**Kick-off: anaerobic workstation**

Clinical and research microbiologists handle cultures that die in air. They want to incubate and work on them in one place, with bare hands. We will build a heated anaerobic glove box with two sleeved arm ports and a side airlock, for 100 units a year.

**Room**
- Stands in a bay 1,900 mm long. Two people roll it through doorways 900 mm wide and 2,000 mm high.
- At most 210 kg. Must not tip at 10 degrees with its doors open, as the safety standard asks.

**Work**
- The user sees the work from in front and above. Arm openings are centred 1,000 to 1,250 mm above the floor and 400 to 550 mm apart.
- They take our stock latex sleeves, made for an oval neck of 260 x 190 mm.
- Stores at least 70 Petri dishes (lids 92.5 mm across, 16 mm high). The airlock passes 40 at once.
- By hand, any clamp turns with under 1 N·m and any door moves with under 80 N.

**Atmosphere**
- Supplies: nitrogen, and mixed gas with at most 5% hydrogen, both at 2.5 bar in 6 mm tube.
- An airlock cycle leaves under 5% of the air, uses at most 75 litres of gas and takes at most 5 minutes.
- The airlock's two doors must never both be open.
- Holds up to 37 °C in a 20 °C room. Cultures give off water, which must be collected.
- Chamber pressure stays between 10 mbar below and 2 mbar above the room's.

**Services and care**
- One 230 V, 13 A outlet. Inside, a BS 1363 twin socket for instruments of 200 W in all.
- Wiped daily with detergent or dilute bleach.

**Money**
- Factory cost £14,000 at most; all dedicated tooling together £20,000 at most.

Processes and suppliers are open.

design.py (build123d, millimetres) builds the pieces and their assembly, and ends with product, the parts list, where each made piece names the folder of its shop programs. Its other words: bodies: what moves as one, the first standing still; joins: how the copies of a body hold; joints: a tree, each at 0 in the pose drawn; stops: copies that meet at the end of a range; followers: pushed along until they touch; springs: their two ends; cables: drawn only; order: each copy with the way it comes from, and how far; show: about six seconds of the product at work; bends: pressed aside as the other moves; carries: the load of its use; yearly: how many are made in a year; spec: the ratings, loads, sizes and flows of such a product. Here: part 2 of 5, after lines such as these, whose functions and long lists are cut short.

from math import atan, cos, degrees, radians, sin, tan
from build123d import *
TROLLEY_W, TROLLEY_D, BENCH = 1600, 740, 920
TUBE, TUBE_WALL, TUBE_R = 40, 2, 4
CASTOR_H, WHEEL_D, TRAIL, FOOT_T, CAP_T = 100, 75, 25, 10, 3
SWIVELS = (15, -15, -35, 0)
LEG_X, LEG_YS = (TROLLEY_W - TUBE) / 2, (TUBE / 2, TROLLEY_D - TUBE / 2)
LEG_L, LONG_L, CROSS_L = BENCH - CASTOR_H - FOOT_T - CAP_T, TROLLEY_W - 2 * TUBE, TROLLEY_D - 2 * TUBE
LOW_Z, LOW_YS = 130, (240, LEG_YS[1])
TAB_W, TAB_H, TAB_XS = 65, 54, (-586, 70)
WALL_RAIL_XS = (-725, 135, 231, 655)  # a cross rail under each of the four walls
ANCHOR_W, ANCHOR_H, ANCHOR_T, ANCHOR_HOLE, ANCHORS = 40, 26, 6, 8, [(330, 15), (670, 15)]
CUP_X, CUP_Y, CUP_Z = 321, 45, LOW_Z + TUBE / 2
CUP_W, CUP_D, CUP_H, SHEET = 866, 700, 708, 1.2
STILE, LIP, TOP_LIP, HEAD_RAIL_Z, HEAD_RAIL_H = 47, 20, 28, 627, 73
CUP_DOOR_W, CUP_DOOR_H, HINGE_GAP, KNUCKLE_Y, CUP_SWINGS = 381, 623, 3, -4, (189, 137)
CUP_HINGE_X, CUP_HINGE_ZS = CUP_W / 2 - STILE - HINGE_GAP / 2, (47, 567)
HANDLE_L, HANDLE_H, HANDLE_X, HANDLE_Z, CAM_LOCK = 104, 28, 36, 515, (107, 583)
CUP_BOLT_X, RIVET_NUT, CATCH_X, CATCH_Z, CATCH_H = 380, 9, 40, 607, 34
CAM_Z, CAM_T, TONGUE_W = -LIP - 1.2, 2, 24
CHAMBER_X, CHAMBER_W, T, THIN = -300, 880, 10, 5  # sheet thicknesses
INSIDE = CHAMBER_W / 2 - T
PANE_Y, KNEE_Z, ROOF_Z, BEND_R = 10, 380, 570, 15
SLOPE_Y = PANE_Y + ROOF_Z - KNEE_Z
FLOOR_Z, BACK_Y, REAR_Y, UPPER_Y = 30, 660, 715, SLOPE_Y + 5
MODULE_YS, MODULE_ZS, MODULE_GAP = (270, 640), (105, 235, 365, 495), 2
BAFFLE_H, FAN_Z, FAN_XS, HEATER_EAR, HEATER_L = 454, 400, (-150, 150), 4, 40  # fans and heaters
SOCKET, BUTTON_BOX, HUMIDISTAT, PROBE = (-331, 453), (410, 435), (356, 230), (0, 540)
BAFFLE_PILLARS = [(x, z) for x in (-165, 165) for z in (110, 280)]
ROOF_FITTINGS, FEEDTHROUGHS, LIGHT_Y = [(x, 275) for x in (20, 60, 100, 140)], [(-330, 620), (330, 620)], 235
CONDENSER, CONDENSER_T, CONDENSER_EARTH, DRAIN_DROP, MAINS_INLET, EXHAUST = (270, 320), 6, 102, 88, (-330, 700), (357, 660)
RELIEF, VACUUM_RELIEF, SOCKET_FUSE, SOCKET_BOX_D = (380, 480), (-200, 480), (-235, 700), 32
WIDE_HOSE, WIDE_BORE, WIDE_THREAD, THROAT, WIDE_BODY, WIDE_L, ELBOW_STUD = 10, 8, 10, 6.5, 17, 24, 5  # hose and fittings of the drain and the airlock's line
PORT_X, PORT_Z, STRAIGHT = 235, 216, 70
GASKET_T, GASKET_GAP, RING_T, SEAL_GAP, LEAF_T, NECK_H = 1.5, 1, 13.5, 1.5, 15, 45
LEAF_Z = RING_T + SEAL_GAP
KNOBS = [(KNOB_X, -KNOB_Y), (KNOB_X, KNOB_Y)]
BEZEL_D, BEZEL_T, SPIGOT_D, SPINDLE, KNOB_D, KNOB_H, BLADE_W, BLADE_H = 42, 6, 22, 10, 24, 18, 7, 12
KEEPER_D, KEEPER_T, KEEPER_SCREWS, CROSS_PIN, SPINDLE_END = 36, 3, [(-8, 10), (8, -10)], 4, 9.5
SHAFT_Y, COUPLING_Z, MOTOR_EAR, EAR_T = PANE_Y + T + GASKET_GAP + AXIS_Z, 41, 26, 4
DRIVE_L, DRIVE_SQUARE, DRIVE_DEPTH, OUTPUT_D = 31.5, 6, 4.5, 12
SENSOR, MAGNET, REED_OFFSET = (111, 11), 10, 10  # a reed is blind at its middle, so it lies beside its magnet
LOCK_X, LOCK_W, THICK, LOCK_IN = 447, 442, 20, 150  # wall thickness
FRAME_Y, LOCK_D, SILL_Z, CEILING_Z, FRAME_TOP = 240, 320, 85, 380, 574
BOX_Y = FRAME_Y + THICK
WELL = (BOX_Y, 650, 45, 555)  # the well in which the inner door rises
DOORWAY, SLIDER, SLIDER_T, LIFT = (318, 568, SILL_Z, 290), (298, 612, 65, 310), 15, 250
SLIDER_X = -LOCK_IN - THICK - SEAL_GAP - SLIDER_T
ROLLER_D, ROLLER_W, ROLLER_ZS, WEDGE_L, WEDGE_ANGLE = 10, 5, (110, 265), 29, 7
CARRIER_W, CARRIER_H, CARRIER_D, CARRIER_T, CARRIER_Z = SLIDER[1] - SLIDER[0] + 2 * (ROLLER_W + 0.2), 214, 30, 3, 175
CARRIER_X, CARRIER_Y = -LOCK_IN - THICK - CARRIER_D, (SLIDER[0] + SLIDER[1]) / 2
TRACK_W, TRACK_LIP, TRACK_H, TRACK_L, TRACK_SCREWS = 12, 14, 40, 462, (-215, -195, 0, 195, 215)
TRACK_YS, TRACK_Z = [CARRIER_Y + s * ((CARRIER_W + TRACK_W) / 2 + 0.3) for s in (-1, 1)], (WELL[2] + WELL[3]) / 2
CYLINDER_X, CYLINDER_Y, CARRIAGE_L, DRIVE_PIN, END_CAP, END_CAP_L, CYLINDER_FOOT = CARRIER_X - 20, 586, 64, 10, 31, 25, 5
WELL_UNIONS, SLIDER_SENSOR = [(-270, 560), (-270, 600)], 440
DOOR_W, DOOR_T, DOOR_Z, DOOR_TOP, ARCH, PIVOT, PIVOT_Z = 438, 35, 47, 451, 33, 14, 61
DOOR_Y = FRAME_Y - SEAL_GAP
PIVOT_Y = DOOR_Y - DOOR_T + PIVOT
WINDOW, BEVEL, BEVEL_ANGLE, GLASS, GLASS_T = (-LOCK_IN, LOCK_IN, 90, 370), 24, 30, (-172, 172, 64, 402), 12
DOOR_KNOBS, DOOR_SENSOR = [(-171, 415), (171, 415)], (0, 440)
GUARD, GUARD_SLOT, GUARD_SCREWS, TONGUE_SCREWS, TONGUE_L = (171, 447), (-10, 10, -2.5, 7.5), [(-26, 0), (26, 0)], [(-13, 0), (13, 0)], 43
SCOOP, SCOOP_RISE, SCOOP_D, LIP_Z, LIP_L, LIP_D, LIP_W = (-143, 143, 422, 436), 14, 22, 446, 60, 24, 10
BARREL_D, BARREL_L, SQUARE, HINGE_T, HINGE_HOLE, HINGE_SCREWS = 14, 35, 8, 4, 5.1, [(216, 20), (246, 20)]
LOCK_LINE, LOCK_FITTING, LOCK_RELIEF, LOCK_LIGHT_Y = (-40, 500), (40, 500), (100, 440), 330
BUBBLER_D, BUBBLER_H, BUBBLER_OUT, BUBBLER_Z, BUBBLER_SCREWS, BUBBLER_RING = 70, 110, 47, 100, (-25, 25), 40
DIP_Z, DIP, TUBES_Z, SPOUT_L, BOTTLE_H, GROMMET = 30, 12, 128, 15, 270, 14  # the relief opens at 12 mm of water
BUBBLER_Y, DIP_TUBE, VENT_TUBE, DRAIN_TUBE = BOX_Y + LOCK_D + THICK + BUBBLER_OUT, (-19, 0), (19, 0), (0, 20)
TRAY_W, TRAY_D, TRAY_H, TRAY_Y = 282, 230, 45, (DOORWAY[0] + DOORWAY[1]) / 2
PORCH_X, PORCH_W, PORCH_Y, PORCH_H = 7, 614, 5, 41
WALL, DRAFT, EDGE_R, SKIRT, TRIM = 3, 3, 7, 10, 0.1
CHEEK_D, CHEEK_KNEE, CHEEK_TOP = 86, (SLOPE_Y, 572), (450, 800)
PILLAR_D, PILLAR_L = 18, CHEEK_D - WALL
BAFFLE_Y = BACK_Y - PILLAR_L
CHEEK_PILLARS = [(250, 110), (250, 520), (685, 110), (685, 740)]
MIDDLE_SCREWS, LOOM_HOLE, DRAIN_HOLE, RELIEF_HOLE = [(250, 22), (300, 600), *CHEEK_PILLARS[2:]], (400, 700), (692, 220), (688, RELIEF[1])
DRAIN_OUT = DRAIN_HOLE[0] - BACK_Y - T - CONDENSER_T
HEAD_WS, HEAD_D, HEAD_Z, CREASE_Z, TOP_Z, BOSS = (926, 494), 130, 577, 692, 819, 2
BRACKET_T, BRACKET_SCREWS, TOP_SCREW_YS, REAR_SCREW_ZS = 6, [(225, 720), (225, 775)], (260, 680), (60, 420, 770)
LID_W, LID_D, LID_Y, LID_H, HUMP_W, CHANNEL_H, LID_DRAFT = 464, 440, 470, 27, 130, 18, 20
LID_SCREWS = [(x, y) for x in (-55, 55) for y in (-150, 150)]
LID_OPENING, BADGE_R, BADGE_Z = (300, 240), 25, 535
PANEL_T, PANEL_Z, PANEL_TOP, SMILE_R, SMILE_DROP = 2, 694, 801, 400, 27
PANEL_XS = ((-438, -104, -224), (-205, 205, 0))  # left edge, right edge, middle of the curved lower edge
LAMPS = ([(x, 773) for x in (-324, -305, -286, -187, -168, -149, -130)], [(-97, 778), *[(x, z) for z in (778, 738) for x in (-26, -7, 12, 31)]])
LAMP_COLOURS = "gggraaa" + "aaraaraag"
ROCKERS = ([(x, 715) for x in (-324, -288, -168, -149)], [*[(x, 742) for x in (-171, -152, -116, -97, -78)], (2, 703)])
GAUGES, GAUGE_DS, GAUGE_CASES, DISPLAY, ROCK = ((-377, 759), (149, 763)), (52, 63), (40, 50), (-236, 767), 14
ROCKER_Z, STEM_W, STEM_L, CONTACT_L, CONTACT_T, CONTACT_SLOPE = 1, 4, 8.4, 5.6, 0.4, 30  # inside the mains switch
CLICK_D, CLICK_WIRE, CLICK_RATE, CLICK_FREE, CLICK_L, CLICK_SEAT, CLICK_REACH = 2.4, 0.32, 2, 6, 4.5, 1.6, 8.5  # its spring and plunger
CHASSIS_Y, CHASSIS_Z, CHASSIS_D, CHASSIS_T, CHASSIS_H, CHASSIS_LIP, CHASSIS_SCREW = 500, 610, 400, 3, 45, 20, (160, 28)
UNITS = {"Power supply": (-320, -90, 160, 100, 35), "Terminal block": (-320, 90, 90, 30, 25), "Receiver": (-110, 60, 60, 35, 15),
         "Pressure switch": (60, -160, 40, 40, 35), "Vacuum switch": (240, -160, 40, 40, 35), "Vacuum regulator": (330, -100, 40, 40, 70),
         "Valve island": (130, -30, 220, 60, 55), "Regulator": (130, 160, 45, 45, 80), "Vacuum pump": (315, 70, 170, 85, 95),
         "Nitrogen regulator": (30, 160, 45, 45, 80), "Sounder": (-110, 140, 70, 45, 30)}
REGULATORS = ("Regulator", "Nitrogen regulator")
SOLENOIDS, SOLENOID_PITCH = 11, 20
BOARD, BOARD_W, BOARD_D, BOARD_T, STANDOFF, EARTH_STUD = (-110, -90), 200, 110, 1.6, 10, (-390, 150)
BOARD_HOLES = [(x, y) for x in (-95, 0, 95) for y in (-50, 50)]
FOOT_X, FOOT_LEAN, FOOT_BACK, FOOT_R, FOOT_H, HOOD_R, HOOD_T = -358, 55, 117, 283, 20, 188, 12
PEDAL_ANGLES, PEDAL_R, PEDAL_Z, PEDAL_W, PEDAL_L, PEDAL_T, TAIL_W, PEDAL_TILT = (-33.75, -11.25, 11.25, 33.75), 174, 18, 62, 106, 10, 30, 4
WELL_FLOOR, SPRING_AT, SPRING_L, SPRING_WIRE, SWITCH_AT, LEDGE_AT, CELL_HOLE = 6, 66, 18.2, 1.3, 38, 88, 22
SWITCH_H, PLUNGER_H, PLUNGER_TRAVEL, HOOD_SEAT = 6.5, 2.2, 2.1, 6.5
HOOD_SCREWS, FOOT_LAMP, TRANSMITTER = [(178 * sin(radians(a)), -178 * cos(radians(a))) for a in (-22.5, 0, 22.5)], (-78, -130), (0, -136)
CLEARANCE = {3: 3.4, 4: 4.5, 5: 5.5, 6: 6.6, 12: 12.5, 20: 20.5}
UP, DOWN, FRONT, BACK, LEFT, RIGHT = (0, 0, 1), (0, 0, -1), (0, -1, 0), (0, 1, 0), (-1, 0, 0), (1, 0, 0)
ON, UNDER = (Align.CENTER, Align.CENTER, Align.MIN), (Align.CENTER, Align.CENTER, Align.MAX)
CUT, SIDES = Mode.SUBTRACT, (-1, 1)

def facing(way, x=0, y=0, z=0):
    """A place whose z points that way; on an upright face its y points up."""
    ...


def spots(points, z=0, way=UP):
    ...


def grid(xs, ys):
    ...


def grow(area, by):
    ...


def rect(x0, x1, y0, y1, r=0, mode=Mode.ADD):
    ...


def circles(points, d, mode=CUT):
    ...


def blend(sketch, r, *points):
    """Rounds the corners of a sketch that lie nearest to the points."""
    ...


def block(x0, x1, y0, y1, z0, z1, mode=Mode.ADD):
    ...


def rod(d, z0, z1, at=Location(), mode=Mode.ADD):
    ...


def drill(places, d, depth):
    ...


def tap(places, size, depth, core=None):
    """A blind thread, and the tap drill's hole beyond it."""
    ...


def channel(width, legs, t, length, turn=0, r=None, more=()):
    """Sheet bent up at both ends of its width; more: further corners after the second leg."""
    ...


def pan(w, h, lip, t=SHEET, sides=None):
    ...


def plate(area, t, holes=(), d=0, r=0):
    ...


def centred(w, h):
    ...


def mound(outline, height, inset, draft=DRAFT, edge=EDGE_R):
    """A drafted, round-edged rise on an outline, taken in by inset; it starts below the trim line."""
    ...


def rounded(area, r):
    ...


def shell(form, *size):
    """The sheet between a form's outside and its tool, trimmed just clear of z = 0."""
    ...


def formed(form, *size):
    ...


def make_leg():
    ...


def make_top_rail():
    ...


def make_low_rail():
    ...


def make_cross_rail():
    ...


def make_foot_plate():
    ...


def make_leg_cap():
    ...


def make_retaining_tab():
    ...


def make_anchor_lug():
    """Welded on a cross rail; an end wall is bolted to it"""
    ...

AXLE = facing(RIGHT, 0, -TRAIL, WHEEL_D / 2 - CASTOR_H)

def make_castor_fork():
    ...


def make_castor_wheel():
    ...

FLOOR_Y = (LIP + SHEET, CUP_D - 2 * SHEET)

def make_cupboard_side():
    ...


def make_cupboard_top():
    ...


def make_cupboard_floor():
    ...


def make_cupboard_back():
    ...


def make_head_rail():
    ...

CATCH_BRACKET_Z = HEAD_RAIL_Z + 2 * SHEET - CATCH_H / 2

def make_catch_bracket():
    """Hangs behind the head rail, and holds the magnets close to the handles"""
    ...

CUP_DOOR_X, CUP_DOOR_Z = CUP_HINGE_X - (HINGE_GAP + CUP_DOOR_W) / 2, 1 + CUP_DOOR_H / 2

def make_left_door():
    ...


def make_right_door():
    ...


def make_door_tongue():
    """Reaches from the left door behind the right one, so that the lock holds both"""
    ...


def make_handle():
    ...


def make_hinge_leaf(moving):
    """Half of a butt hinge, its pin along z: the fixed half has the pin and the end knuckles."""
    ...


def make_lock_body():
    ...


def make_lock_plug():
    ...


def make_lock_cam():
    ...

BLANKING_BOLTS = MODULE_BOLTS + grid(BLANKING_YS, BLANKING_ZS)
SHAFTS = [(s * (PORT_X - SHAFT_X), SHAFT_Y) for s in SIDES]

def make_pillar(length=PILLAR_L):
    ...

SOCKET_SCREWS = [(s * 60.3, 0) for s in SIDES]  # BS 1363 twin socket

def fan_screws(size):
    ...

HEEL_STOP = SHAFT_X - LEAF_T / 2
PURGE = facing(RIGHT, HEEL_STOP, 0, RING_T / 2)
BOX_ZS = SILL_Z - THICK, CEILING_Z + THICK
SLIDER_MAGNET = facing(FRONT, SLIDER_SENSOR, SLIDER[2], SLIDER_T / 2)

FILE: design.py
def make_door_carrier():
    """The door hangs in four sloping slots, clear of its seal. Once it has landed the carrier runs on and wedges it
    straight on to the seal; the slots' open mouths let the vacuum draw it on to the wall"""
    seat, width = SLIDER_X + SLIDER_T / 2 - CARRIER_X, ROLLER_D + 0.2
    with BuildPart() as p:
        channel(CARRIER_W, (CARRIER_D - 0.5,) * 2, CARRIER_T, CARRIER_H)
        with BuildSketch():
            RectangleRounded(CARRIER_W - 110, CARRIER_H - 70, 15)
            with Locations((CYLINDER_Y - CARRIER_Y, 0)):  # the carriage's pin floats in it
                RectangleRounded(DRIVE_PIN + 6, DRIVE_PIN + 0.4, 2)
        extrude(amount=CARRIER_T, mode=CUT)
        with BuildSketch(Plane.YZ):
            with Locations(*[(z - CARRIER_Z, seat) for z in ROLLER_ZS]):
                SlotCenterPoint((-WEDGE_L / 2 * cos(radians(WEDGE_ANGLE)), -WEDGE_L / 2 * sin(radians(WEDGE_ANGLE))), (0, 0), width)
                rect(-8, width / 2, -1, CARRIER_D)
        extrude(amount=CARRIER_W, both=True, mode=CUT)
    return p.part


def make_track():
    with BuildPart() as p:
        add(plate((-TRACK_W / 2, TRACK_W / 2 + TRACK_LIP, -TRACK_L / 2, TRACK_L / 2), TRACK_H, [(0, y) for y in TRACK_SCREWS], CLEARANCE[4]))
        block(TRACK_W / 2, 2 * TRACK_W, -TRACK_L, TRACK_L, 0, CARRIER_D + 0.1, CUT)
    return p.part


def arch(half, z0, z1, rise, r):
    """An upright panel whose edge at z1 is an arc."""
    with BuildSketch() as s:
        with BuildLine():
            Polyline((half, z1), (half, z0), (-half, z0), (-half, z1))
            ThreePointArc((-half, z1), (0, z1 + rise), (half, z1))
        make_face()
        fillet(s.vertices(), r)
    return s.sketch


BARRELS = [facing(way, way[0] * DOOR_W / 2, PIVOT_Z, DOOR_T - PIVOT) for way in (LEFT, RIGHT)]
BEVEL_D = BEVEL * tan(radians(BEVEL_ANGLE))


def make_outer_door():
    with BuildPart() as p:
        extrude(arch(DOOR_W / 2, DOOR_Z, DOOR_TOP, ARCH, 3), DOOR_T, dir=UP)
        extrude(rounded(WINDOW, 9), DOOR_T, mode=CUT)
        extrude(Pos(0, 0, DOOR_T) * rounded(grow(WINDOW, BEVEL), 9 + BEVEL).face(), -BEVEL_D, taper=90 - BEVEL_ANGLE, mode=CUT)
        extrude(rounded(grow(GLASS, 1.5), 21.5), GLASS_T, mode=CUT)
        extrude(Pos(0, 0, DOOR_T) * arch(SCOOP[1], *SCOOP[2:], SCOOP_RISE, 5.5), SCOOP_D, dir=DOWN, mode=CUT)
        with BuildSketch(Pos(0, LIP_Z, DOOR_T - SCOOP_D)):  # finger lip
            SlotCenterToCenter(LIP_L, LIP_D)
        extrude(amount=LIP_W, mode=CUT)
        with Locations(Pos(0, DOOR_Z, 0) * Rot(45, 0, 0)):  # clears the frame as the door swings
            Box(DOOR_W + 2, 9 * 2 ** 0.5, 9 * 2 ** 0.5, mode=CUT)
        drill(spots(DOOR_KNOBS, DOOR_T), SPIGOT_D, DOOR_T)
        drill(BARRELS, BARREL_D, BARREL_L + 1)
        drill([facing(DOWN, DOOR_SENSOR[0] + REED_OFFSET, DOOR_SENSOR[1])], 6.1, 3)
        extrude(Pos(*GUARD) * rounded(centred(36.4, 12.4), 3), KEEPER_T, mode=CUT)  # the tongue's foot lies flush
        tap(spots([(GUARD[0] + x, GUARD[1]) for x, _ in TONGUE_SCREWS], KEEPER_T, DOWN), 3, 7.5)
    return p.part


def make_guard_lock():
    """A spring inside holds the tongue until the board frees it"""
    with BuildPart() as p:
        add(plate(centred(64, 20), 3, GUARD_SCREWS, CLEARANCE[4], 3))
        block(*centred(40, 40), 0, 50)
        block(*GUARD_SLOT, 0, 26, CUT)
    return p.part


def make_guard_tongue():
    with BuildPart() as p:
        add(plate(centred(36, 12), KEEPER_T, r=3))
        block(*centred(14, 2.5), 0, TONGUE_L)
        with Locations(*spots(TONGUE_SCREWS, KEEPER_T)):
            CounterSinkHole(CLEARANCE[3] / 2, 3.4, counter_sink_angle=90)
    return p.part


def make_hinge_bracket():
    with BuildPart() as p:
        with BuildSketch() as s:
            Polygon((206, 10), (256, 10), (256, 32), (230, PIVOT_Z + 12), (206, PIVOT_Z + 12), align=None)
            fillet(s.vertices(), 4)
            circles(HINGE_SCREWS, HINGE_HOLE)
            with Locations((PIVOT_Y + SEAL_GAP / 2, PIVOT_Z)):  # a slot, so that the frame takes the vacuum's load and not the hinge
                Rectangle(SQUARE + 0.2 + SEAL_GAP, SQUARE + 0.2, mode=CUT)
        extrude(amount=HINGE_T)
    return p.part


def make_hinge_barrel():
    with BuildPart() as p:
        rod(BARREL_D + 0.1, -BARREL_L, 0)
        rod(10, -25, 0, mode=CUT)
    return p.part


def make_hinge_shaft():
    with BuildPart() as p:
        rod(10, -25, 0)
        rod(12, 0, (LOCK_W - DOOR_W) / 2)
        block(*centred(SQUARE, SQUARE), 0, 7)
    return p.part


CYLINDER_END = (LIFT + CARRIAGE_L) / 2 + END_CAP_L
CYLINDER_MOUTHS = [facing(LEFT, -END_CAP / 2, 0, s * (CYLINDER_END - END_CAP_L / 2)) for s in SIDES]
FOOT_SCREWS = [z for z in TRACK_SCREWS if z]


def make_cylinder_tube():
    """Its end caps hold the ports and the bumpers that end the stroke; its feet stand on the rear track."""
    x, y = -LOCK_IN - THICK - TRACK_H - CYLINDER_X, TRACK_YS[1] - CYLINDER_Y
    with BuildPart() as p:
        rod(27, -CYLINDER_END, CYLINDER_END)
        for s in SIDES:
            block(*centred(END_CAP, END_CAP), s * (CYLINDER_END - END_CAP_L), s * CYLINDER_END)
            block(x - CYLINDER_FOOT, x, -10, y + TRACK_W / 2, s * (CYLINDER_END - 12), s * (FOOT_SCREWS[-1] + 10))
        drill(CYLINDER_MOUTHS, 6, 12)
        drill([facing(RIGHT, x, y, z) for z in FOOT_SCREWS], CLEARANCE[4], CYLINDER_FOOT)
    return p.part


def make_carriage():
    with BuildPart() as p:
        block(-18, 18, -17, 17, -CARRIAGE_L / 2, CARRIAGE_L / 2)
        rod(DRIVE_PIN, 0, CARRIER_X - CYLINDER_X + CARRIER_T + 2, facing(RIGHT))
        rod(27.2, -CARRIAGE_L, CARRIAGE_L, mode=CUT)
    return p.part


def tray_form(inset):
    return mound(rounded(centred(TRAY_W, TRAY_D), 35), TRAY_H, inset, edge=10)


def make_tray():
    return formed(tray_form)


def make_bubbler_bracket():
    with BuildPart() as p:
        channel(2 * BUBBLER_RING, (90, 90), 2, 90, turn=90)
        drill(spots([(x, 0) for x in BUBBLER_SCREWS], 2), CLEARANCE[4], 2)
        for way, d in ((BACK, BUBBLER_D + 2), (FRONT, 16)):
            drill([facing(way, 0, way[1] * BUBBLER_RING, BUBBLER_OUT)], d, 2)
    return p.part


def make_bubbler():
    """Condensate tops it up, and the standpipe keeps the level, and so the relief's setting."""
    with BuildPart() as p:
        rod(BUBBLER_D, 0, BUBBLER_H)
        fillet(p.edges().sort_by(Axis.Z)[-1], 3)
        rod(BUBBLER_D - 3, 1.5, BUBBLER_H - 4, mode=CUT)
        for at, d, bore, z0, z1 in ((DIP_TUBE, 16, 13, DIP_Z, TUBES_Z), (VENT_TUBE, 16, 13, BUBBLER_H - 6, TUBES_Z), (DRAIN_TUBE, WIDE_HOSE, WIDE_BORE, 10, TUBES_Z), ((0, 0), 10, 8, -SPOUT_L, DIP_Z + DIP)):
            rod(d, z0, z1, Pos(*at))
            rod(bore, z0, z1, Pos(*at), CUT)
    return p.part


def make_condensate_bottle():
    with BuildPart() as p:
        rod(160, 0, BOTTLE_H - 30)
        fillet(p.edges().sort_by(Axis.Z)[-1], 40)
        rod(50, 0, BOTTLE_H)
        rod(157, 1.5, BOTTLE_H - 70, mode=CUT)
        rod(12, 1.5, BOTTLE_H, mode=CUT)
    return p.part


def make_relief_elbow():
    out = RELIEF_HOLE[0] - BACK_Y - T
    with BuildPart() as p:
        add(make_round((20, -22, 0), (28, 0, out + 12)))
        rod(16, 0, 35, facing(LEFT, z=out))
        rod(13, 0, 35, facing(LEFT, z=out), CUT)
        rod(14, -22, out + 8, mode=CUT)
    return p.part


def make_drain_elbow():
    """So wide that condensate runs down past the gas in its hose"""
    with BuildPart() as p:
        add(make_round((WIDE_THREAD, -ELBOW_STUD, 0), (WIDE_BODY, 0, DRAIN_OUT + 10)))
        rod(WIDE_BODY - 1, 0, WIDE_L, facing(LEFT, z=DRAIN_OUT))
        rod(WIDE_BORE, 0, WIDE_L, facing(LEFT, z=DRAIN_OUT), CUT)
        rod(THROAT, -ELBOW_STUD, DRAIN_OUT + 5, mode=CUT)
    return p.part


# ================================================================ covers
def cheek_form(inset, hand):
    with BuildSketch() as s:
        Polygon(*[(hand * y, z) for y, z in ((SLOPE_Y, 0), (REAR_Y, 0), (REAR_Y, CHEEK_TOP[1]), CHEEK_TOP, CHEEK_KNEE)[::hand]], align=None)
        fillet(s.vertices(), 16)
    return mound(s.sketch, CHEEK_D, inset)


def make_cheek(hand, screws, size=5):
    with BuildPart() as p:
        shell(cheek_form, hand)
        drill(spots([(hand * y, z) for y, z in screws], CHEEK_D), CLEARANCE[size], WALL)
    return p.part


def make_left_cheek():
    return make_cheek(-1, CHEEK_PILLARS)


def make_right_cheek():
    return make_cheek(1, CHEEK_PILLARS)


def make_middle_cheek():
    with BuildPart() as p:
        add(make_cheek(-1, MIDDLE_SCREWS, 4))
        with BuildSketch(Plane.XY.offset(CHEEK_D)):
            rect(*grow((-WELL[1], -WELL[0], *WELL[2:]), 3), 6)
            circles([(-LOOM_HOLE[0], LOOM_HOLE[1])], 40, Mode.ADD)
            circles([(-DRAIN_HOLE[0], DRAIN_HOLE[1])], 12, Mode.ADD)
            circles([(-RELIEF_HOLE[0], RELIEF_HOLE[1])], 18, Mode.ADD)
        extrude(amount=-WALL, mode=CUT)
    return p.part


def panel_outline(k, margin=0):
    left, right, middle = PANEL_XS[k]
    with BuildSketch() as s:
        circles([(middle, PANEL_Z - SMILE_DROP + SMILE_R)], 2 * SMILE_R, Mode.ADD)
        rect(left, right, 0, PANEL_TOP, mode=Mode.INTERSECT)
        rect(left, right, PANEL_Z, PANEL_TOP)
        fillet([v for v in s.vertices() if left + 1 < v.X < right - 1 and abs(v.Y - PANEL_Z) < 0.1], 40)
        fillet([v for v in s.vertices() if not left + 1 < v.X < right - 1], 5)
        if margin:
            offset(amount=margin)
    return s.sketch


def header_form(inset, k):
    lean, half = tan(radians(DRAFT)), HEAD_WS[k] / 2 - inset
    with BuildPart() as p:
        with BuildSketch(Plane.YZ):
            Polygon((HEAD_Z - SKIRT * (CREASE_Z - HEAD_Z) / HEAD_D, -SKIRT), (TOP_Z + SKIRT * lean, -SKIRT), (TOP_Z - HEAD_D * lean, HEAD_D), (CREASE_Z, HEAD_D), align=None)
            if inset:
                offset(amount=-inset, kind=Kind.INTERSECTION)
        extrude(amount=TROLLEY_W, both=True)
        with BuildSketch(Plane.XZ):
            Polygon(*[(s * (half - z * lean), z) for s, z in ((-1, -SKIRT), (1, -SKIRT), (1, HEAD_D), (-1, HEAD_D))], align=None)
        extrude(amount=TROLLEY_W, both=True, mode=Mode.INTERSECT)
        fillet(p.edges() - p.edges().group_by(Axis.Z)[0], EDGE_R - inset)
        add(Pos(0, 0, HEAD_D + BOSS - 40) * mound(panel_outline(k, 8), 40, inset, edge=6))
    return p.part


def make_header(k):
    with BuildPart() as p:
        shell(header_form, k)
        with BuildSketch(Plane.XY.offset(HEAD_D + BOSS)) as window:
            add(panel_outline(k))
            offset(amount=-7)
            fillet([v for v in window.vertices() if abs(abs(v.X - sum(PANEL_XS[k][:2]) / 2) - (PANEL_XS[k][1] - PANEL_XS[k][0]) / 2 + 7) < 0.1], 5)
        extrude(amount=-WALL, mode=CUT)
    return p.part


def make_chamber_header():
    return make_header(0)


def make_airlock_header():
    return make_header(1)


def make_panel(k):
    with BuildPart() as p:
        with BuildSketch():
            add(panel_outline(k))
            circles(LAMPS[k], 10)
            circles([GAUGES[k]], GAUGE_CASES[k] + 0.4)
            with Locations(*ROCKERS[k]):
                Rectangle(12.9, 19.2, mode=CUT)
            if k == 0:
                with Locations(DISPLAY):
                    Rectangle(45, 22.2, mode=CUT)  # 1/32 DIN cut-out
        extrude(amount=PANEL_T)
    return p.part


def make_chamber_panel():
    return make_panel(0)


def make_airlock_panel():
    return make_panel(1)


def make_header_bracket():
    return plate((SLOPE_Y - HEAD_D + WALL, 245, 705, 790), BRACKET_T, BRACKET_SCREWS, CLEARANCE[5])


WALL_XS = (CHAMBER_W - T) / 2, (LOCK_W - T) / 2


def make_top_cover(k):
    """Lies upside down: y runs forward, z down from the top."""
    depth = REAR_Y + WALL - SLOPE_Y
    with BuildPart() as p:
        channel(HEAD_WS[k], (TOP_Z - HEAD_Z,) * 2, WALL, depth, r=4)
        with BuildSketch(Plane.YZ):
            low = TOP_Z - CHEEK_TOP[1] - WALL
            Polygon((-depth, low), (depth / 2 - CHEEK_TOP[0] + SLOPE_Y, low), (depth / 2, TOP_Z - HEAD_Z - 4), (depth / 2, TOP_Z), (-depth, TOP_Z), align=None)
        extrude(amount=TROLLEY_W, both=True, mode=CUT)
        drill(spots(grid((-WALL_XS[k], WALL_XS[k]), [SLOPE_Y + depth / 2 - y for y in TOP_SCREW_YS]), WALL), CLEARANCE[4], WALL)
        if k:
            with BuildSketch(Pos(0, SLOPE_Y + depth / 2 - LID_Y)):  # under the lid: the way to the airlock's vent, fittings and light
                RectangleRounded(*LID_OPENING, 10)
            extrude(amount=WALL, mode=CUT)
    return p.part


def make_chamber_top():
    return make_top_cover(0)


def make_airlock_top():
    return make_top_cover(1)


GAS_INLETS = [(UNITS[name][0], CHASSIS_Z + CHASSIS_T + 25) for name in REGULATORS]
INLET_SCREWS = [(s * 20, 0) for s in SIDES]  # IEC C14 inlet


def make_rear_cover(k):
    with BuildPart() as p:
        with BuildSketch():
            rect(-WALL_XS[k] - T / 2, WALL_XS[k] + T / 2, 2, TOP_Z - WALL)
            circles(grid((-WALL_XS[k], WALL_XS[k]), REAR_SCREW_ZS), CLEARANCE[4])
            if k:
                rect(-60, 60, BUBBLER_Z - 50, BUBBLER_Z + 150, 10, CUT)  # to read and fill the bubbler
            else:
                with Locations(CONDENSER, (CONDENSER[0], 740), (-120, 740)):
                    with GridLocations(1, 11, 1, 9):
                        SlotOverall(88, 5, mode=CUT)
                with Locations(CONDENSER):
                    circles(fan_screws(120), CLEARANCE[4])
                with Locations(MAINS_INLET):
                    Rectangle(27.5, 32, mode=CUT)
                    circles(INLET_SCREWS, CLEARANCE[3])
                circles(GAS_INLETS, 16)
                circles([SOCKET_FUSE], 12.7)
                circles([EXHAUST], CLEARANCE[12])
        extrude(amount=WALL)
    return p.part


def make_chamber_rear():
    return make_rear_cover(0)


def make_airlock_rear():
    return make_rear_cover(1)


def lid_form(inset):
    with BuildPart() as p:
        add(mound(rounded(centred(LID_W - HUMP_W, LID_D - 16), 20), CHANNEL_H, inset, LID_DRAFT))
        for s in SIDES:
            add(mound(rounded((s * LID_W / 2, s * (LID_W / 2 - HUMP_W), -LID_D / 2, LID_D / 2), 20), LID_H, inset, LID_DRAFT))
    return p.part


def make_lid():
    with BuildPart() as p:
        shell(lid_form)
        drill(spots(LID_SCREWS, CHANNEL_H), CLEARANCE[5], WALL)
    return p.part


def make_lid_pillar():
    return make_pillar(CHANNEL_H - WALL)


def porch_form(inset):
    return mound(rounded((-PORCH_W / 2, PORCH_W / 2, PORCH_Y, SLOPE_Y + 30), 12), PORCH_H, inset)


def make_porch():
    with BuildPart() as p:
        shell(porch_form)
        block(-PORCH_W, PORCH_W, SLOPE_Y - 1, REAR_Y, 0, PORCH_H, CUT)
    return p.part


def fascia_form(inset):
    with BuildSketch() as badge:
        circles([(0, BADGE_Z)], 2 * BADGE_R, Mode.ADD)
    with BuildPart() as p:
        add(mound(arch(DOOR_W / 2, FRAME_TOP, DOOR_TOP + 2, ARCH, 8), DOOR_T + SEAL_GAP, inset, edge=5))
        add(Pos(0, 0, DOOR_T + SEAL_GAP + BOSS - 20) * mound(badge.sketch, 20, inset, edge=5))
    return p.part


def make_fascia():
    return formed(fascia_form)


# ================================================================ chassis and circuit
def ears(length):
    return [(s * (length / 2 + 6), 0) for s in SIDES]


UNIT_SCREWS = [(x + u, y) for x, y, length, *_ in UNITS.values() for u, _ in ears(length)]
STANDOFFS = [(BOARD[0] + x, BOARD[1] + y) for x, y in BOARD_HOLES]


def make_chassis():
    with BuildPart() as p:
        pan(2 * INSIDE, CHASSIS_D, CHASSIS_LIP, CHASSIS_T, CHASSIS_H)
        drill(spots(UNIT_SCREWS + [EARTH_STUD], CHASSIS_T), CLEARANCE[4], CHASSIS_T)
        drill(spots(STANDOFFS, CHASSIS_T), 3, CHASSIS_T)
        drill([Pos(PROBE[0], PROBE[1] - CHASSIS_Y, CHASSIS_T)], 36, CHASSIS_T)  # the probe comes out through it
        drill([facing(RIGHT, INSIDE, s * CHASSIS_SCREW[0], CHASSIS_SCREW[1]) for s in SIDES], CLEARANCE[4], 2 * INSIDE)
    return p.part


def make_control_board():
    return plate(centred(BOARD_W, BOARD_D), BOARD_T, BOARD_HOLES, 3.2)


def make_unit(name):
    """A bought unit on a foot with two ears."""
    length, width, height = UNITS[name][2:]
    with BuildPart() as p:
        add(plate(centred(length + 24, 20), 3, ears(length), CLEARANCE[4]))
        block(*centred(length, width), 0, height / 2 if name in ("Vacuum pump", "Valve island", *REGULATORS) else height)
        if name == "Vacuum pump":
            rod(width - 10, -length / 2, 10, facing(RIGHT, z=height / 2))
            block(10, length / 2, -width / 2, width / 2, 0, height)
            rod(50, 0, width / 2 + 16, facing(FRONT, 42, z=40))  # membrane filter on the intake
        if name == "Valve island":
            with GridLocations(SOLENOID_PITCH, 1, SOLENOIDS, 1):
                Box(16, width - 16, height, align=ON)
        if name in REGULATORS:
            rod(32, 0, height)
            rod(13, 0, REAR_Y + WALL - CHASSIS_Y - UNITS[name][1], facing(BACK, z=25))  # gas inlet, push-in for 6 mm tube
    return p.part


def make_fan(size):
    with BuildPart() as p:
        add(plate(centred(size, size), 25, fan_screws(size), CLEARANCE[4], 4))
        rod(size - 4, 0, 25, mode=CUT)
        rod(size * 0.4, 1, 24)
        with Locations((0, 0, 12.5)):
            with PolarLocations(size * 0.33, 7):
                Box(size * 0.31, 18, 1.5, rotation=(45, 0, 0))
    return p.part


def make_heater_frame():
    """Has the 60 mm fan's hole pattern, and keeps the hot fins off the acrylic."""
    with BuildPart() as p:
        add(plate(centred(60, 60), HEATER_EAR, fan_screws(60), CLEARANCE[4], 4))
        rod(58, 0, HEATER_L)
        rod(54, 0, HEATER_L, mode=CUT)
    return p.part


def make_heater_element():
    with BuildPart() as p:
        with BuildSketch(Plane.XY.offset(HEATER_L / 2)):
            Rectangle(60, 8)
            with GridLocations(6, 1, 8, 1):
                Rectangle(1, 60)
            Circle(27, mode=Mode.INTERSECT)
        extrude(amount=HEATER_L / 2 - 2)
    return p.part


def make_gear_motor():
    with BuildPart() as p:
        add(plate(centred(2 * MOTOR_EAR + 12, 14), EAR_T, [(s * MOTOR_EAR, 0) for s in SIDES], CLEARANCE[3]))
        block(-16, 16, -31, 15, 0, 25)
        rod(25, 31, 68, facing(FRONT, z=13))
        rod(OUTPUT_D, 0, 15, mode=CUT)
    return p.part


def make_motor_shaft():
    with BuildPart() as p:
        rod(OUTPUT_D, 0.2, 15)
        block(*centred(DRIVE_SQUARE + 0.1, DRIVE_SQUARE + 0.1), 0, DRIVE_DEPTH, CUT)
    return p.part


def make_round(*steps, bore=0):
    """A bought round part, from (diameter, from z, to z) steps."""
    with BuildPart() as p:
        for step in steps:
            rod(*step)
        if bore:
            rod(bore, steps[0][1], steps[-1][2], mode=CUT)
    return p.part


def make_boxed(w, h, t, body=None, holes=(), d=0):
    """A bought part with a face on z = 0 and, if it passes through a panel, a body behind."""
    with BuildPart() as p:
        add(plate(centred(w, h), t, holes, d, min(w, h) / 20))
        if body:
            block(*centred(*body[:2]), -body[2], 0)
    return p.part


def make_socket():
    with BuildPart() as p:
        add(make_boxed(146, 86, 9, (106, 56, 25), SOCKET_SCREWS, 3.8))
        for x in (-30, 30):
            block(x / 3 - 5, x / 3 + 5, 12, 32, 9, 12)
            block(x - 2.2, x + 2.2, 6, 14.4, -10, 9, CUT)
            for u in (x - 11.1, x + 11.1):
                block(u - 3.4, u + 3.4, -14.2, -9.8, -10, 9, CUT)
    return p.part


def make_socket_box():
    with BuildPart() as p:
        add(make_boxed(146, 86, SOCKET_BOX_D))
        block(*centred(140, 80), 2, SOCKET_BOX_D, CUT)
        for x, y in SOCKET_SCREWS:
            rod(9, 0, SOCKET_BOX_D, Pos(x, y))
        drill(spots(SOCKET_SCREWS, SOCKET_BOX_D), 3.5, 16)
        rod(14, 0, 2, mode=CUT)
    return p.part


def make_fuse_holder():
    with BuildPart() as p:
        add(make_round((12.5, -35, 0), (16, 0, 8)))
        barbs(12.5, WALL, 2)
    return p.part


def make_mains_inlet():
    with BuildPart() as p:
        add(make_boxed(50, 36, 3, (27, 31.5, 30), INLET_SCREWS, CLEARANCE[3]))
        block(-12.2, 12.2, -4, 12.5, -14, 3, CUT)
        for x, y in ((-7, 2), (7, 2), (0, 6)):
            block(x - 1, x + 1, y - 2, y + 2, -14, -1 if x else 2)
    return p.part


def make_button_box():
    with BuildPart() as p:
        add(make_boxed(36, 116, 26))
        for y, d in ((28, 14), (-20, 18)):
            rod(d, 26, 30, Pos(0, y))
    return p.part


def barbs(across, panel, width):
    """Two sprung fingers that catch behind a panel."""
    for s in SIDES:
        with BuildSketch(Plane.XZ) as barb:
            Polygon(*[(s * (across / 2 + x), -panel - z) for x, z in ((-0.6, 0), (0.6, 0), (-0.6, 6))[::s]], align=None)
        extrude(barb.sketch, width / 2, both=True)


def make_controller():
    with BuildPart() as p:
        add(make_boxed(50, 26, 5, (44.8, 22, 90)))
        barbs(44.8, PANEL_T, 8)
    return p.part


def make_gauge_case(d, case):
    with BuildPart() as p:
        add(make_round((case, -30, 0), (d, 0, 9)))
        barbs(case, PANEL_T, 4)
        rod(d - 10, 3, 9, mode=CUT)
        block(-0.8, 0.8, -4, d / 2 - 8, 4, 4.6)
        rod(4, 3, 5)
    return p.part


def make_gauge_dial(d):
    with BuildPart() as p:
        add(make_round((d - 10, 3, 3.5), bore=4))
        with Locations((0, 0, 3.5)):
            with PolarLocations(d / 2 - 9, 11, -45, 270, endpoint=True):
                Box(4, 0.7, 0.5, mode=CUT)
    return p.part


def make_lamp():
    with BuildPart() as p:
        add(make_round((9.8, -22, 0), (14, 0, 3), (9, 3, 7)))
        fillet(p.edges().sort_by(Axis.Z)[-1], 3.5)
        barbs(9.8, PANEL_T, 2)
    return p.part

def make_switch_body():
    with BuildPart() as p:
        block(*centred(7.8, 4.8), -17, -11)
        block(*centred(19, 12.7), -11, 0)
        block(*centred(21, 15), 0, 2)
        barbs(19, PANEL_T, 4)
    return p.part


def make_rocker_switch():
    with BuildPart() as p:
        add(make_switch_body())
        with BuildSketch(Plane.XZ):
            Polygon((-8.3, 2), (8.3, 2), (8.3, 5.1), (-8.3, 3.1), align=None)
        extrude(amount=5, both=True)
    return p.part


STEM = Pos(0, 0, ROCKER_Z) * Rot(0, 180 - ROCK / 2, 0)
CREST_Z = ROCKER_Z - (CLICK_REACH * cos(radians(CONTACT_SLOPE + ROCK / 2)) + CLICK_D / 2) / cos(radians(CONTACT_SLOPE))
CONTACT_Z = CREST_Z - CONTACT_L / 2 * tan(radians(CONTACT_SLOPE)) - CONTACT_T


def make_mains_switch():
    """The walls of its well stop the rocker's stem both ways."""
    well = 2 * STEM_L * sin(radians(ROCK / 2)) + STEM_W * cos(radians(ROCK / 2))
    with BuildPart() as p:
        add(make_switch_body())
        block(*centred(17.4, 10.2), -4, 2, CUT)
        block(*centred(well, STEM_W + 0.4), CONTACT_Z, 0, CUT)
        rod(2, -6, 6, facing(FRONT, z=ROCKER_Z))
    return p.part


def make_mains_rocker():
    with BuildPart() as p:
        with BuildSketch(Plane.XZ):
            Polygon((-7.8, -1), (8, 0), (8, 5), (0, 3), (-8, 3), align=None)
            circles([(0, ROCKER_Z)], 2.1)
        extrude(amount=5, both=True)
        with Locations(STEM):
            block(*centred(STEM_W, STEM_W), CLICK_SEAT - 0.4, STEM_L)
        rod(CLICK_D + 0.1, CLICK_SEAT, STEM_L, STEM, CUT)
    return p.part


def make_rocker_spring():
    return make_round((CLICK_D, 0, CLICK_L), bore=CLICK_D - 2 * CLICK_WIRE)


def make_rocker_plunger():
    with BuildPart() as p:
        rod(CLICK_D, CLICK_SEAT + CLICK_L - CLICK_REACH, 0)
        Sphere(CLICK_D / 2)
    return p.part


def make_contact_blade():
    """The plunger climbs one flank and snaps down the other."""
    low = CONTACT_Z + CONTACT_T
    ridge = [(CONTACT_L / 2, low), (0, CREST_Z), (-CONTACT_L / 2, low)]
    with BuildPart() as p:
        with BuildSketch(Plane.XZ):
            Polygon(*ridge, *[(x, z - CONTACT_T) for x, z in ridge[::-1]], align=None)
        extrude(amount=STEM_W / 2, both=True)
    return p.part


def make_screw(head, d, length):
    across, high = {"button": (1.9 * d - (d == 6) * 0.9, 0.55 * d), "cap": (1.75 * d, d), "pan": (5.6, 2.4), "sunk": (2.24 * d, 0), "hex": (10, 4)}[head]
    with BuildPart() as p:
        rod(d, -length, 0)
        if head == "sunk":
            Cone(d / 2, across / 2, (across - d) / 2, align=UNDER)
        elif head == "hex":
            add(make_nut(across, high))
        else:
            rod(across, 0, high)
            chamfer(p.edges().sort_by(Axis.Z)[-1], high * (0.1 if head == "cap" else 0.7))
    return p.part


def make_nut(across, high, bore=0):
    with BuildPart() as p:
        with BuildSketch():
            RegularPolygon(across / 2, 6, major_radius=False)
            if bore:
                Circle(bore / 2, mode=CUT)
        extrude(amount=high)
    return p.part


def make_standoff():
    with BuildPart() as p:
        add(make_nut(5.5, STANDOFF))
        rod(3, -5, 0)
        drill([Pos(0, 0, STANDOFF)], 3, 7)
    return p.part


def make_clip():
    with BuildPart() as p:
        add(make_round((16, 0, 1), bore=8))
        block(3, 9, -3.2, 3.2, 0, 1, CUT)
    return p.part


# ================================================================ footswitch
PEDAL_PIVOTS = [Rot(0, 0, a) * Pos(0, -PEDAL_R) for a in PEDAL_ANGLES]


def pedal_outline(play=0):
    with BuildSketch() as s:
        rect(-TAIL_W / 2 - play, TAIL_W / 2 + play, -30, 6 + 8 * play, 3.5)
        rect(-PEDAL_W / 2 - play, PEDAL_W / 2 + play, -PEDAL_L - 20 * play, -16 + play, 3.5)
        blend(s, 3.2, *[(side * TAIL_W / 2, -16) for side in SIDES])
    return s.sketch


def pedal_wells():
    """Outline and floor of what lies under a pedal: the ledge that stops it, its well, and the seats of its pin."""
    with BuildSketch() as well:
        rect(-PEDAL_W / 2 - 1, PEDAL_W / 2 + 1, -LEDGE_AT, -20, 3.5)
        rect(-TAIL_W / 2 - 1, TAIL_W / 2 + 1, -30, 14, 3.5)
    with BuildSketch() as seats:
        SlotOverall(45, 4.2)
    return (pedal_outline(1), PEDAL_Z - PEDAL_T / 2), (well.sketch, WELL_FLOOR), (seats.sketch, FOOT_H - 4.1)


def transmitter_room():
    with BuildSketch() as s:
        rect(-92, 92, -FOOT_BACK - 5, -FOOT_BACK - 20, 4)
        rect(-50, 50, -FOOT_BACK - 5, -FOOT_BACK - 42, 4)
    return s.sketch


def make_footswitch_body():
    with BuildPart() as p:
        with BuildSketch() as s:
            with BuildLine():
                tip = FOOT_R * sin(radians(43)), -FOOT_R * cos(radians(43))
                Polyline((-tip[0], tip[1]), (-143, -FOOT_BACK), (143, -FOOT_BACK), tip)
                ThreePointArc(tip, (0, -FOOT_R), (-tip[0], tip[1]))
            make_face()
            fillet(s.vertices(), 3)
        extrude(amount=FOOT_H, dir=UP)
        for at in PEDAL_PIVOTS:
            for outline, floor in pedal_wells():
                extrude(at * Pos(0, 0, FOOT_H) * outline, floor - FOOT_H, mode=CUT)
            drill([at * Pos(0, -SPRING_AT, WELL_FLOOR)], 13, 2)
        extrude(Pos(0, 0, FOOT_H) * transmitter_room(), WELL_FLOOR - FOOT_H, mode=CUT)
        drill(spots(HOOD_SCREWS, 0, DOWN), 6.5, HOOD_SEAT)
        drill(spots(HOOD_SCREWS, FOOT_H), CLEARANCE[3], FOOT_H)
        drill(spots([TRANSMITTER], 0, DOWN), CELL_HOLE, WELL_FLOOR)  # the cell comes out through it
    return p.part


def make_footswitch_hood():
    with BuildPart() as p:
        with BuildSketch() as s:
            Circle(HOOD_R)
            rect(-HOOD_R, HOOD_R, -FOOT_BACK, HOOD_R, mode=CUT)
            fillet(s.vertices(), 3)
            circles([FOOT_LAMP], 10)
        extrude(amount=HOOD_T)
        for at in PEDAL_PIVOTS:  # its ceiling is the pedal's upper stop
            extrude(at * rounded((-TAIL_W / 2 - 1.5, TAIL_W / 2 + 1.5, -30, 8), 3.5), 4, mode=CUT)
        tap(spots(HOOD_SCREWS, 0, DOWN), 3, 7.5)
        drill(spots([FOOT_LAMP], 0, DOWN), 13, HOOD_T - PANEL_T)
    return p.part


def make_pedal():
    with BuildPart() as p:
        extrude(pedal_outline(), PEDAL_T / 2, both=True)
        drill([facing(RIGHT, TAIL_W / 2)], 4, TAIL_W)
        drill([facing(DOWN, 0, -SPRING_AT, -PEDAL_T / 2)], 13, PEDAL_T / 2)
    return p.part


def make_pedal_switch():
    with BuildPart() as p:
        add(make_boxed(5.3, 13.3, SWITCH_H))
        rod(2.1, 1, SWITCH_H, mode=CUT)
    return p.part


def make_pedal_spring():
    return make_round((12, 0, SPRING_L), bore=12 - 2 * SPRING_WIRE)


# ================================================================ places
CHAMBER, LOCK, CUPBOARD = Pos(CHAMBER_X, 0, BENCH), Pos(LOCK_X, 0, BENCH), Pos(CUP_X, CUP_Y, CUP_Z)
MODULES, HALF_WS, HALF_TURN = (CHAMBER, LOCK), (CHAMBER_W / 2, LOCK_W / 2), Rot(0, 0, 180)
LEGS = grid((-LEG_X, LEG_X), LEG_YS)
CASTORS = [Pos(x, y, CASTOR_H) * Rot(0, 0, a) for (x, y), a in zip(LEGS, SWIVELS)]
CUP_HINGES = [CUPBOARD * Pos(s * CUP_HINGE_X, KNUCKLE_Y, z) * Rot(0, 90 - 90 * s, 0) for s in SIDES for z in CUP_HINGE_ZS]
CUP_LOCK = CUPBOARD * facing(FRONT, CAM_LOCK[0], 0, CAM_LOCK[1])
TONGUE = CUPBOARD * facing(FRONT, CUP_DOOR_W / 2 - CUP_DOOR_X - SHEET - CAM_T + TONGUE_W / 2, LIP + 2 * CAM_T, HANDLE_Z) * HALF_TURN
CATCHES = [CUPBOARD * facing(BACK, s * CATCH_X, FLOOR_Y[0], CATCH_Z) for s in SIDES]
BAFFLE, FAN_PLATE = CHAMBER * facing(FRONT, y=BAFFLE_Y), CHAMBER * Pos(0, BAFFLE_Y + PILLAR_L / 2, FAN_Z)
FACE_Y, HEATERS = BAFFLE_Y - THIN, [FAN_PLATE * facing(DOWN, x) * Rot(0, 0, 90) for x in FAN_XS]
OUTERS = [CHAMBER * facing(FRONT, s * PORT_X, PANE_Y - GASKET_GAP, PORT_Z) * Rot(0, 0, 90 + 90 * s) for s in SIDES]
INNERS = [CHAMBER * facing(BACK, s * PORT_X, PANE_Y + T + GASKET_GAP, PORT_Z) * Rot(0, 0, 90 - 90 * s) for s in SIDES]
HOLDERS, PORT_DOORS = ([at * Pos(0, 0, LEAF_Z) for at in rings] for rings in (OUTERS, INNERS))
SLEEVES = [HOLDERS[0], HOLDERS[1] * HALF_TURN]
FRAME, DOOR = LOCK * facing(FRONT, y=BOX_Y), LOCK * facing(FRONT, y=DOOR_Y)
GUARD_LOCK, GUARD_TONGUE = LOCK * facing(BACK, GUARD[0], BOX_Y, GUARD[1]), DOOR * facing(DOWN, *GUARD, KEEPER_T)
PORT_KNOBS, LOCK_KNOBS = [at * Pos(*p) for at in HOLDERS for p in KNOBS], [DOOR * Pos(*p) for p in DOOR_KNOBS]
BEZELS = [at * Pos(0, 0, LEAF_T) for at in PORT_KNOBS] + [at * Pos(0, 0, DOOR_T) for at in LOCK_KNOBS]
KEEPERS = [at * Pos(0, 0, -SEAL_GAP - KEEPER_T) for at in PORT_KNOBS + LOCK_KNOBS]
MOTORS = [CHAMBER * at for at in spots(SHAFTS, FLOOR_Z, DOWN)]
TRACKS = [LOCK * facing(LEFT, -LOCK_IN - THICK, y, TRACK_Z) * Rot(0, 0, a) for y, a in zip(TRACK_YS, (180, 0))]
SLIDING_DOOR, CYLINDER_AT, CARRIAGE_AT = LOCK * facing(RIGHT, SLIDER_X), *(LOCK * Pos(CYLINDER_X, CYLINDER_Y, z) for z in (TRACK_Z, CARRIER_Z))
CYLINDER_PORTS = [CYLINDER_AT * at for at in CYLINDER_MOUTHS]
LUGS = [m * facing(way, way[0] * (w - T - ANCHOR_T), y) for m, w, way in zip(MODULES, HALF_WS, (LEFT, RIGHT)) for y, _ in ANCHORS]
ANCHOR_BOLTS = [at * Pos(0, ANCHORS[0][1], ANCHOR_T + T) for at in LUGS]
RELIEFS = [*(CHAMBER * facing(BACK, x, BACK_Y + T, z) for x, z in (RELIEF, VACUUM_RELIEF)), LOCK * Pos(*LOCK_RELIEF, BOX_ZS[1])]
PILLARS = [CHAMBER * facing(FRONT, x, BACK_Y, z) for x, z in BAFFLE_PILLARS] + [m * facing(way, way[0] * w, *p) for m, w, way in zip(MODULES, HALF_WS, (LEFT, RIGHT)) for p in CHEEK_PILLARS]
FITTINGS = [*(at * PURGE for at in INNERS), LOCK * Pos(*LOCK_FITTING, BOX_ZS[1])]
DRAIN, LINE_FITTING = CHAMBER * facing(BACK, CONDENSER[0], BACK_Y + T + CONDENSER_T, CONDENSER[1] - DRAIN_DROP), LOCK * Pos(*LOCK_LINE, BOX_ZS[1])
BLANKING = [CHAMBER * facing(LEFT, -CHAMBER_W / 2 - MODULE_GAP - T, *p) for p in BLANKING_BOLTS]
HINGE_BOLTS = [LOCK * facing(way, way[0] * (LOCK_W / 2 + HINGE_T), *p) for way in (LEFT, RIGHT) for p in HINGE_SCREWS]
PANELS = [m * facing(FRONT, y=SLOPE_Y - HEAD_D - BOSS - PANEL_T) for m in MODULES]
LAMP_PLACES = [at * Pos(*p) for at, points in zip(PANELS, LAMPS) for p in points]
ROCKER_PLACES = [at * Pos(*p) * Rot(0, 0, 90) for at, points in zip(PANELS, ROCKERS) for p in points]
MAINS_ROCKERS = [ROCKER_PLACES.pop(0), ROCKER_PLACES.pop(3)]
REARS = [m * facing(FRONT, y=REAR_Y + WALL) for m in MODULES]
# Pressure, gas, two sleeves, exhaust, and the cylinder's two
UNIONS = [*(CHAMBER * at for at in spots(ROOF_FITTINGS, ROOF_Z)), REARS[0] * facing(DOWN, *EXHAUST), *(LOCK * at for at in spots(WELL_UNIONS, WELL[3]))]
LID, CHASSIS, BRACKET = LOCK * Pos(0, LID_Y, TOP_Z), CHAMBER * Pos(0, CHASSIS_Y, CHASSIS_Z + CHASSIS_T), LOCK * facing(BACK, 0, BOX_Y + LOCK_D + THICK, BUBBLER_Z)
BUBBLER, INLET, EARTH = BRACKET * facing(BACK, 0, 2 - BUBBLER_RING, BUBBLER_OUT), REARS[0] * facing(DOWN, *MAINS_INLET), CHASSIS * Pos(*EARTH_STUD)
BOTTLE, FUSE, LOCK_LIGHT = Pos(LOCK_X, BUBBLER_Y, CUP_Z + SHEET), REARS[0] * facing(DOWN, *SOCKET_FUSE), LOCK * Pos(0, LOCK_LIGHT_Y, BOX_ZS[1])
EARTHS = [EARTH, CHAMBER * facing(BACK, CONDENSER[0], BACK_Y + T + CONDENSER_T, CONDENSER[1] + CONDENSER_EARTH)]
UNIT = {name: CHASSIS * Pos(*size[:2]) for name, size in UNITS.items()}
FOOT = Pos(FOOT_X, LOW_YS[0] - TUBE / 2 + FOOT_BACK * cos(radians(FOOT_LEAN)), FOOT_R * sin(radians(FOOT_LEAN))) * Rot(FOOT_LEAN, 0, 0)
PEDALS = [FOOT * at * Pos(0, 0, PEDAL_Z) * Rot(-PEDAL_TILT, 0, 0) for at in PEDAL_PIVOTS]
REEDS = [*(at * facing(RIGHT, HEEL_STOP, SENSOR[1] + REED_OFFSET, 7) for at in INNERS), FRAME * Pos(*DOOR_SENSOR, THICK - 6),
         LOCK * facing(DOWN, SLIDER_X + SLIDER_T / 2, SLIDER_SENSOR + REED_OFFSET, WELL[2]) * Rot(0, 0, 90)]
PEDAL_SWITCHES = [FOOT * at * Pos(0, -SWITCH_AT, WELL_FLOOR) for at in PEDAL_PIVOTS]
MAGNETS = [*(at * Pos(*SENSOR) for at in PORT_DOORS), SLIDING_DOOR * SLIDER_MAGNET * Pos(0, 0, -MAGNET)]


def each(piece, places, within=Location()):
    return [within * at * piece for at in places]


def lamps(colour):
    return [at for at, c in zip(LAMP_PLACES, LAMP_COLOURS) if c == colour]


if __name__ == "__main__":
    m4x8, m4x12, m5x16 = (make_screw("button", *size) for size in ((4, 8), (4, 12), (5, 16)))
    m4_nut, m12_nut, m20_nut = make_nut(7, 5, 4), make_nut(18, 6, 12), make_nut(30, 10, 20)
    pedal, lamp, rocker, sachet = make_pedal(), make_lamp(), make_rocker_switch(), make_boxed(240, 100, 10)
    assembly = Compound(children=[
        *each(make_leg(), spots(LEGS, CASTOR_H + FOOT_T + LEG_L / 2)),  # Leg
        *each(make_top_rail(), [facing(RIGHT, 0, y, BENCH - TUBE / 2) for y in LEG_YS]),  # Top rail
        *each(make_low_rail(), [facing(RIGHT, 0, y, LOW_Z) * HALF_TURN for y in LOW_YS]),  # Low rail
        *each(make_cross_rail(), [facing(FRONT, s * LEG_X, TROLLEY_D / 2, z) for s in SIDES for z in (LOW_Z, BENCH - TUBE / 2)] + [facing(FRONT, x, TROLLEY_D / 2, BENCH - TUBE / 2) for x in WALL_RAIL_XS]),  # Cross rail
        *each(make_foot_plate(), spots(LEGS, CASTOR_H)),  # Foot plate
        *each(make_leg_cap(), spots(LEGS, BENCH - CAP_T)),  # Leg cap
        *each(make_retaining_tab(), [facing(FRONT, x, 0, BENCH - TUBE) for x in TAB_XS]),  # Retaining tab
        *each(make_anchor_lug(), LUGS),  # Anchor lug
        *each(make_round((18, 0, 1.6), bore=6.4), ANCHOR_BOLTS),  # Anchor washer
        *each(make_screw("button", 6, 20), [at * Pos(0, 0, 1.6) for at in ANCHOR_BOLTS]),  # Anchor screw
        *each(make_round((12, -16, -3), (30, -3, 0), (12, 0, 15)), CASTORS),  # Castor stem
        *each(make_castor_fork(), CASTORS),  # Castor fork
        *each(make_castor_wheel(), [at * AXLE for at in CASTORS]),  # Castor wheel

        *each(make_cupboard_side(), [Rot(0, a, 0) * facing(LEFT, CUP_W / 2, CUP_D / 2) for a in (180, 0)], CUPBOARD * Pos(0, 0, CUP_H / 2 - SHEET)),  # Cupboard side
        CUPBOARD * facing(DOWN, 0, CUP_D / 2, CUP_H) * make_cupboard_top(),  # Cupboard top-1
        CUPBOARD * Pos(0, sum(FLOOR_Y) / 2) * make_cupboard_floor(),  # Cupboard floor-1
        CUPBOARD * facing(FRONT, y=CUP_D - SHEET) * make_cupboard_back(),  # Cupboard back-1
        CUPBOARD * facing(BACK, z=HEAD_RAIL_Z + HEAD_RAIL_H / 2) * make_head_rail(),  # Head rail-1
        CUPBOARD * facing(FRONT, 0, FLOOR_Y[0] + SHEET, CATCH_BRACKET_Z) * make_catch_bracket(),  # Catch bracket-1
        CUPBOARD * facing(BACK, -CUP_DOOR_X, 0, CUP_DOOR_Z) * make_left_door(),  # Left door-1
        CUPBOARD * facing(BACK, CUP_DOOR_X, 0, CUP_DOOR_Z) * make_right_door(),  # Right door-1
        TONGUE * make_door_tongue(),  # Door tongue-1
        *each(make_handle(), [facing(BACK, s * HANDLE_X, -HANDLE_H, HANDLE_Z) for s in SIDES], CUPBOARD),  # Handle
        *each(make_hinge_leaf(False), CUP_HINGES),  # Fixed hinge leaf
        *each(make_hinge_leaf(True), CUP_HINGES),  # Door hinge leaf
        CUP_LOCK * make_lock_body(),  # Lock body-1
        CUP_LOCK * make_lock_plug(),  # Lock plug-1
        CUP_LOCK * facing(DOWN, z=-SHEET) * make_nut(22, 3, 19),  # Lock nut-1
        CUP_LOCK * Pos(0, 0, CAM_Z - CAM_T) * make_lock_cam(),  # Lock cam-1
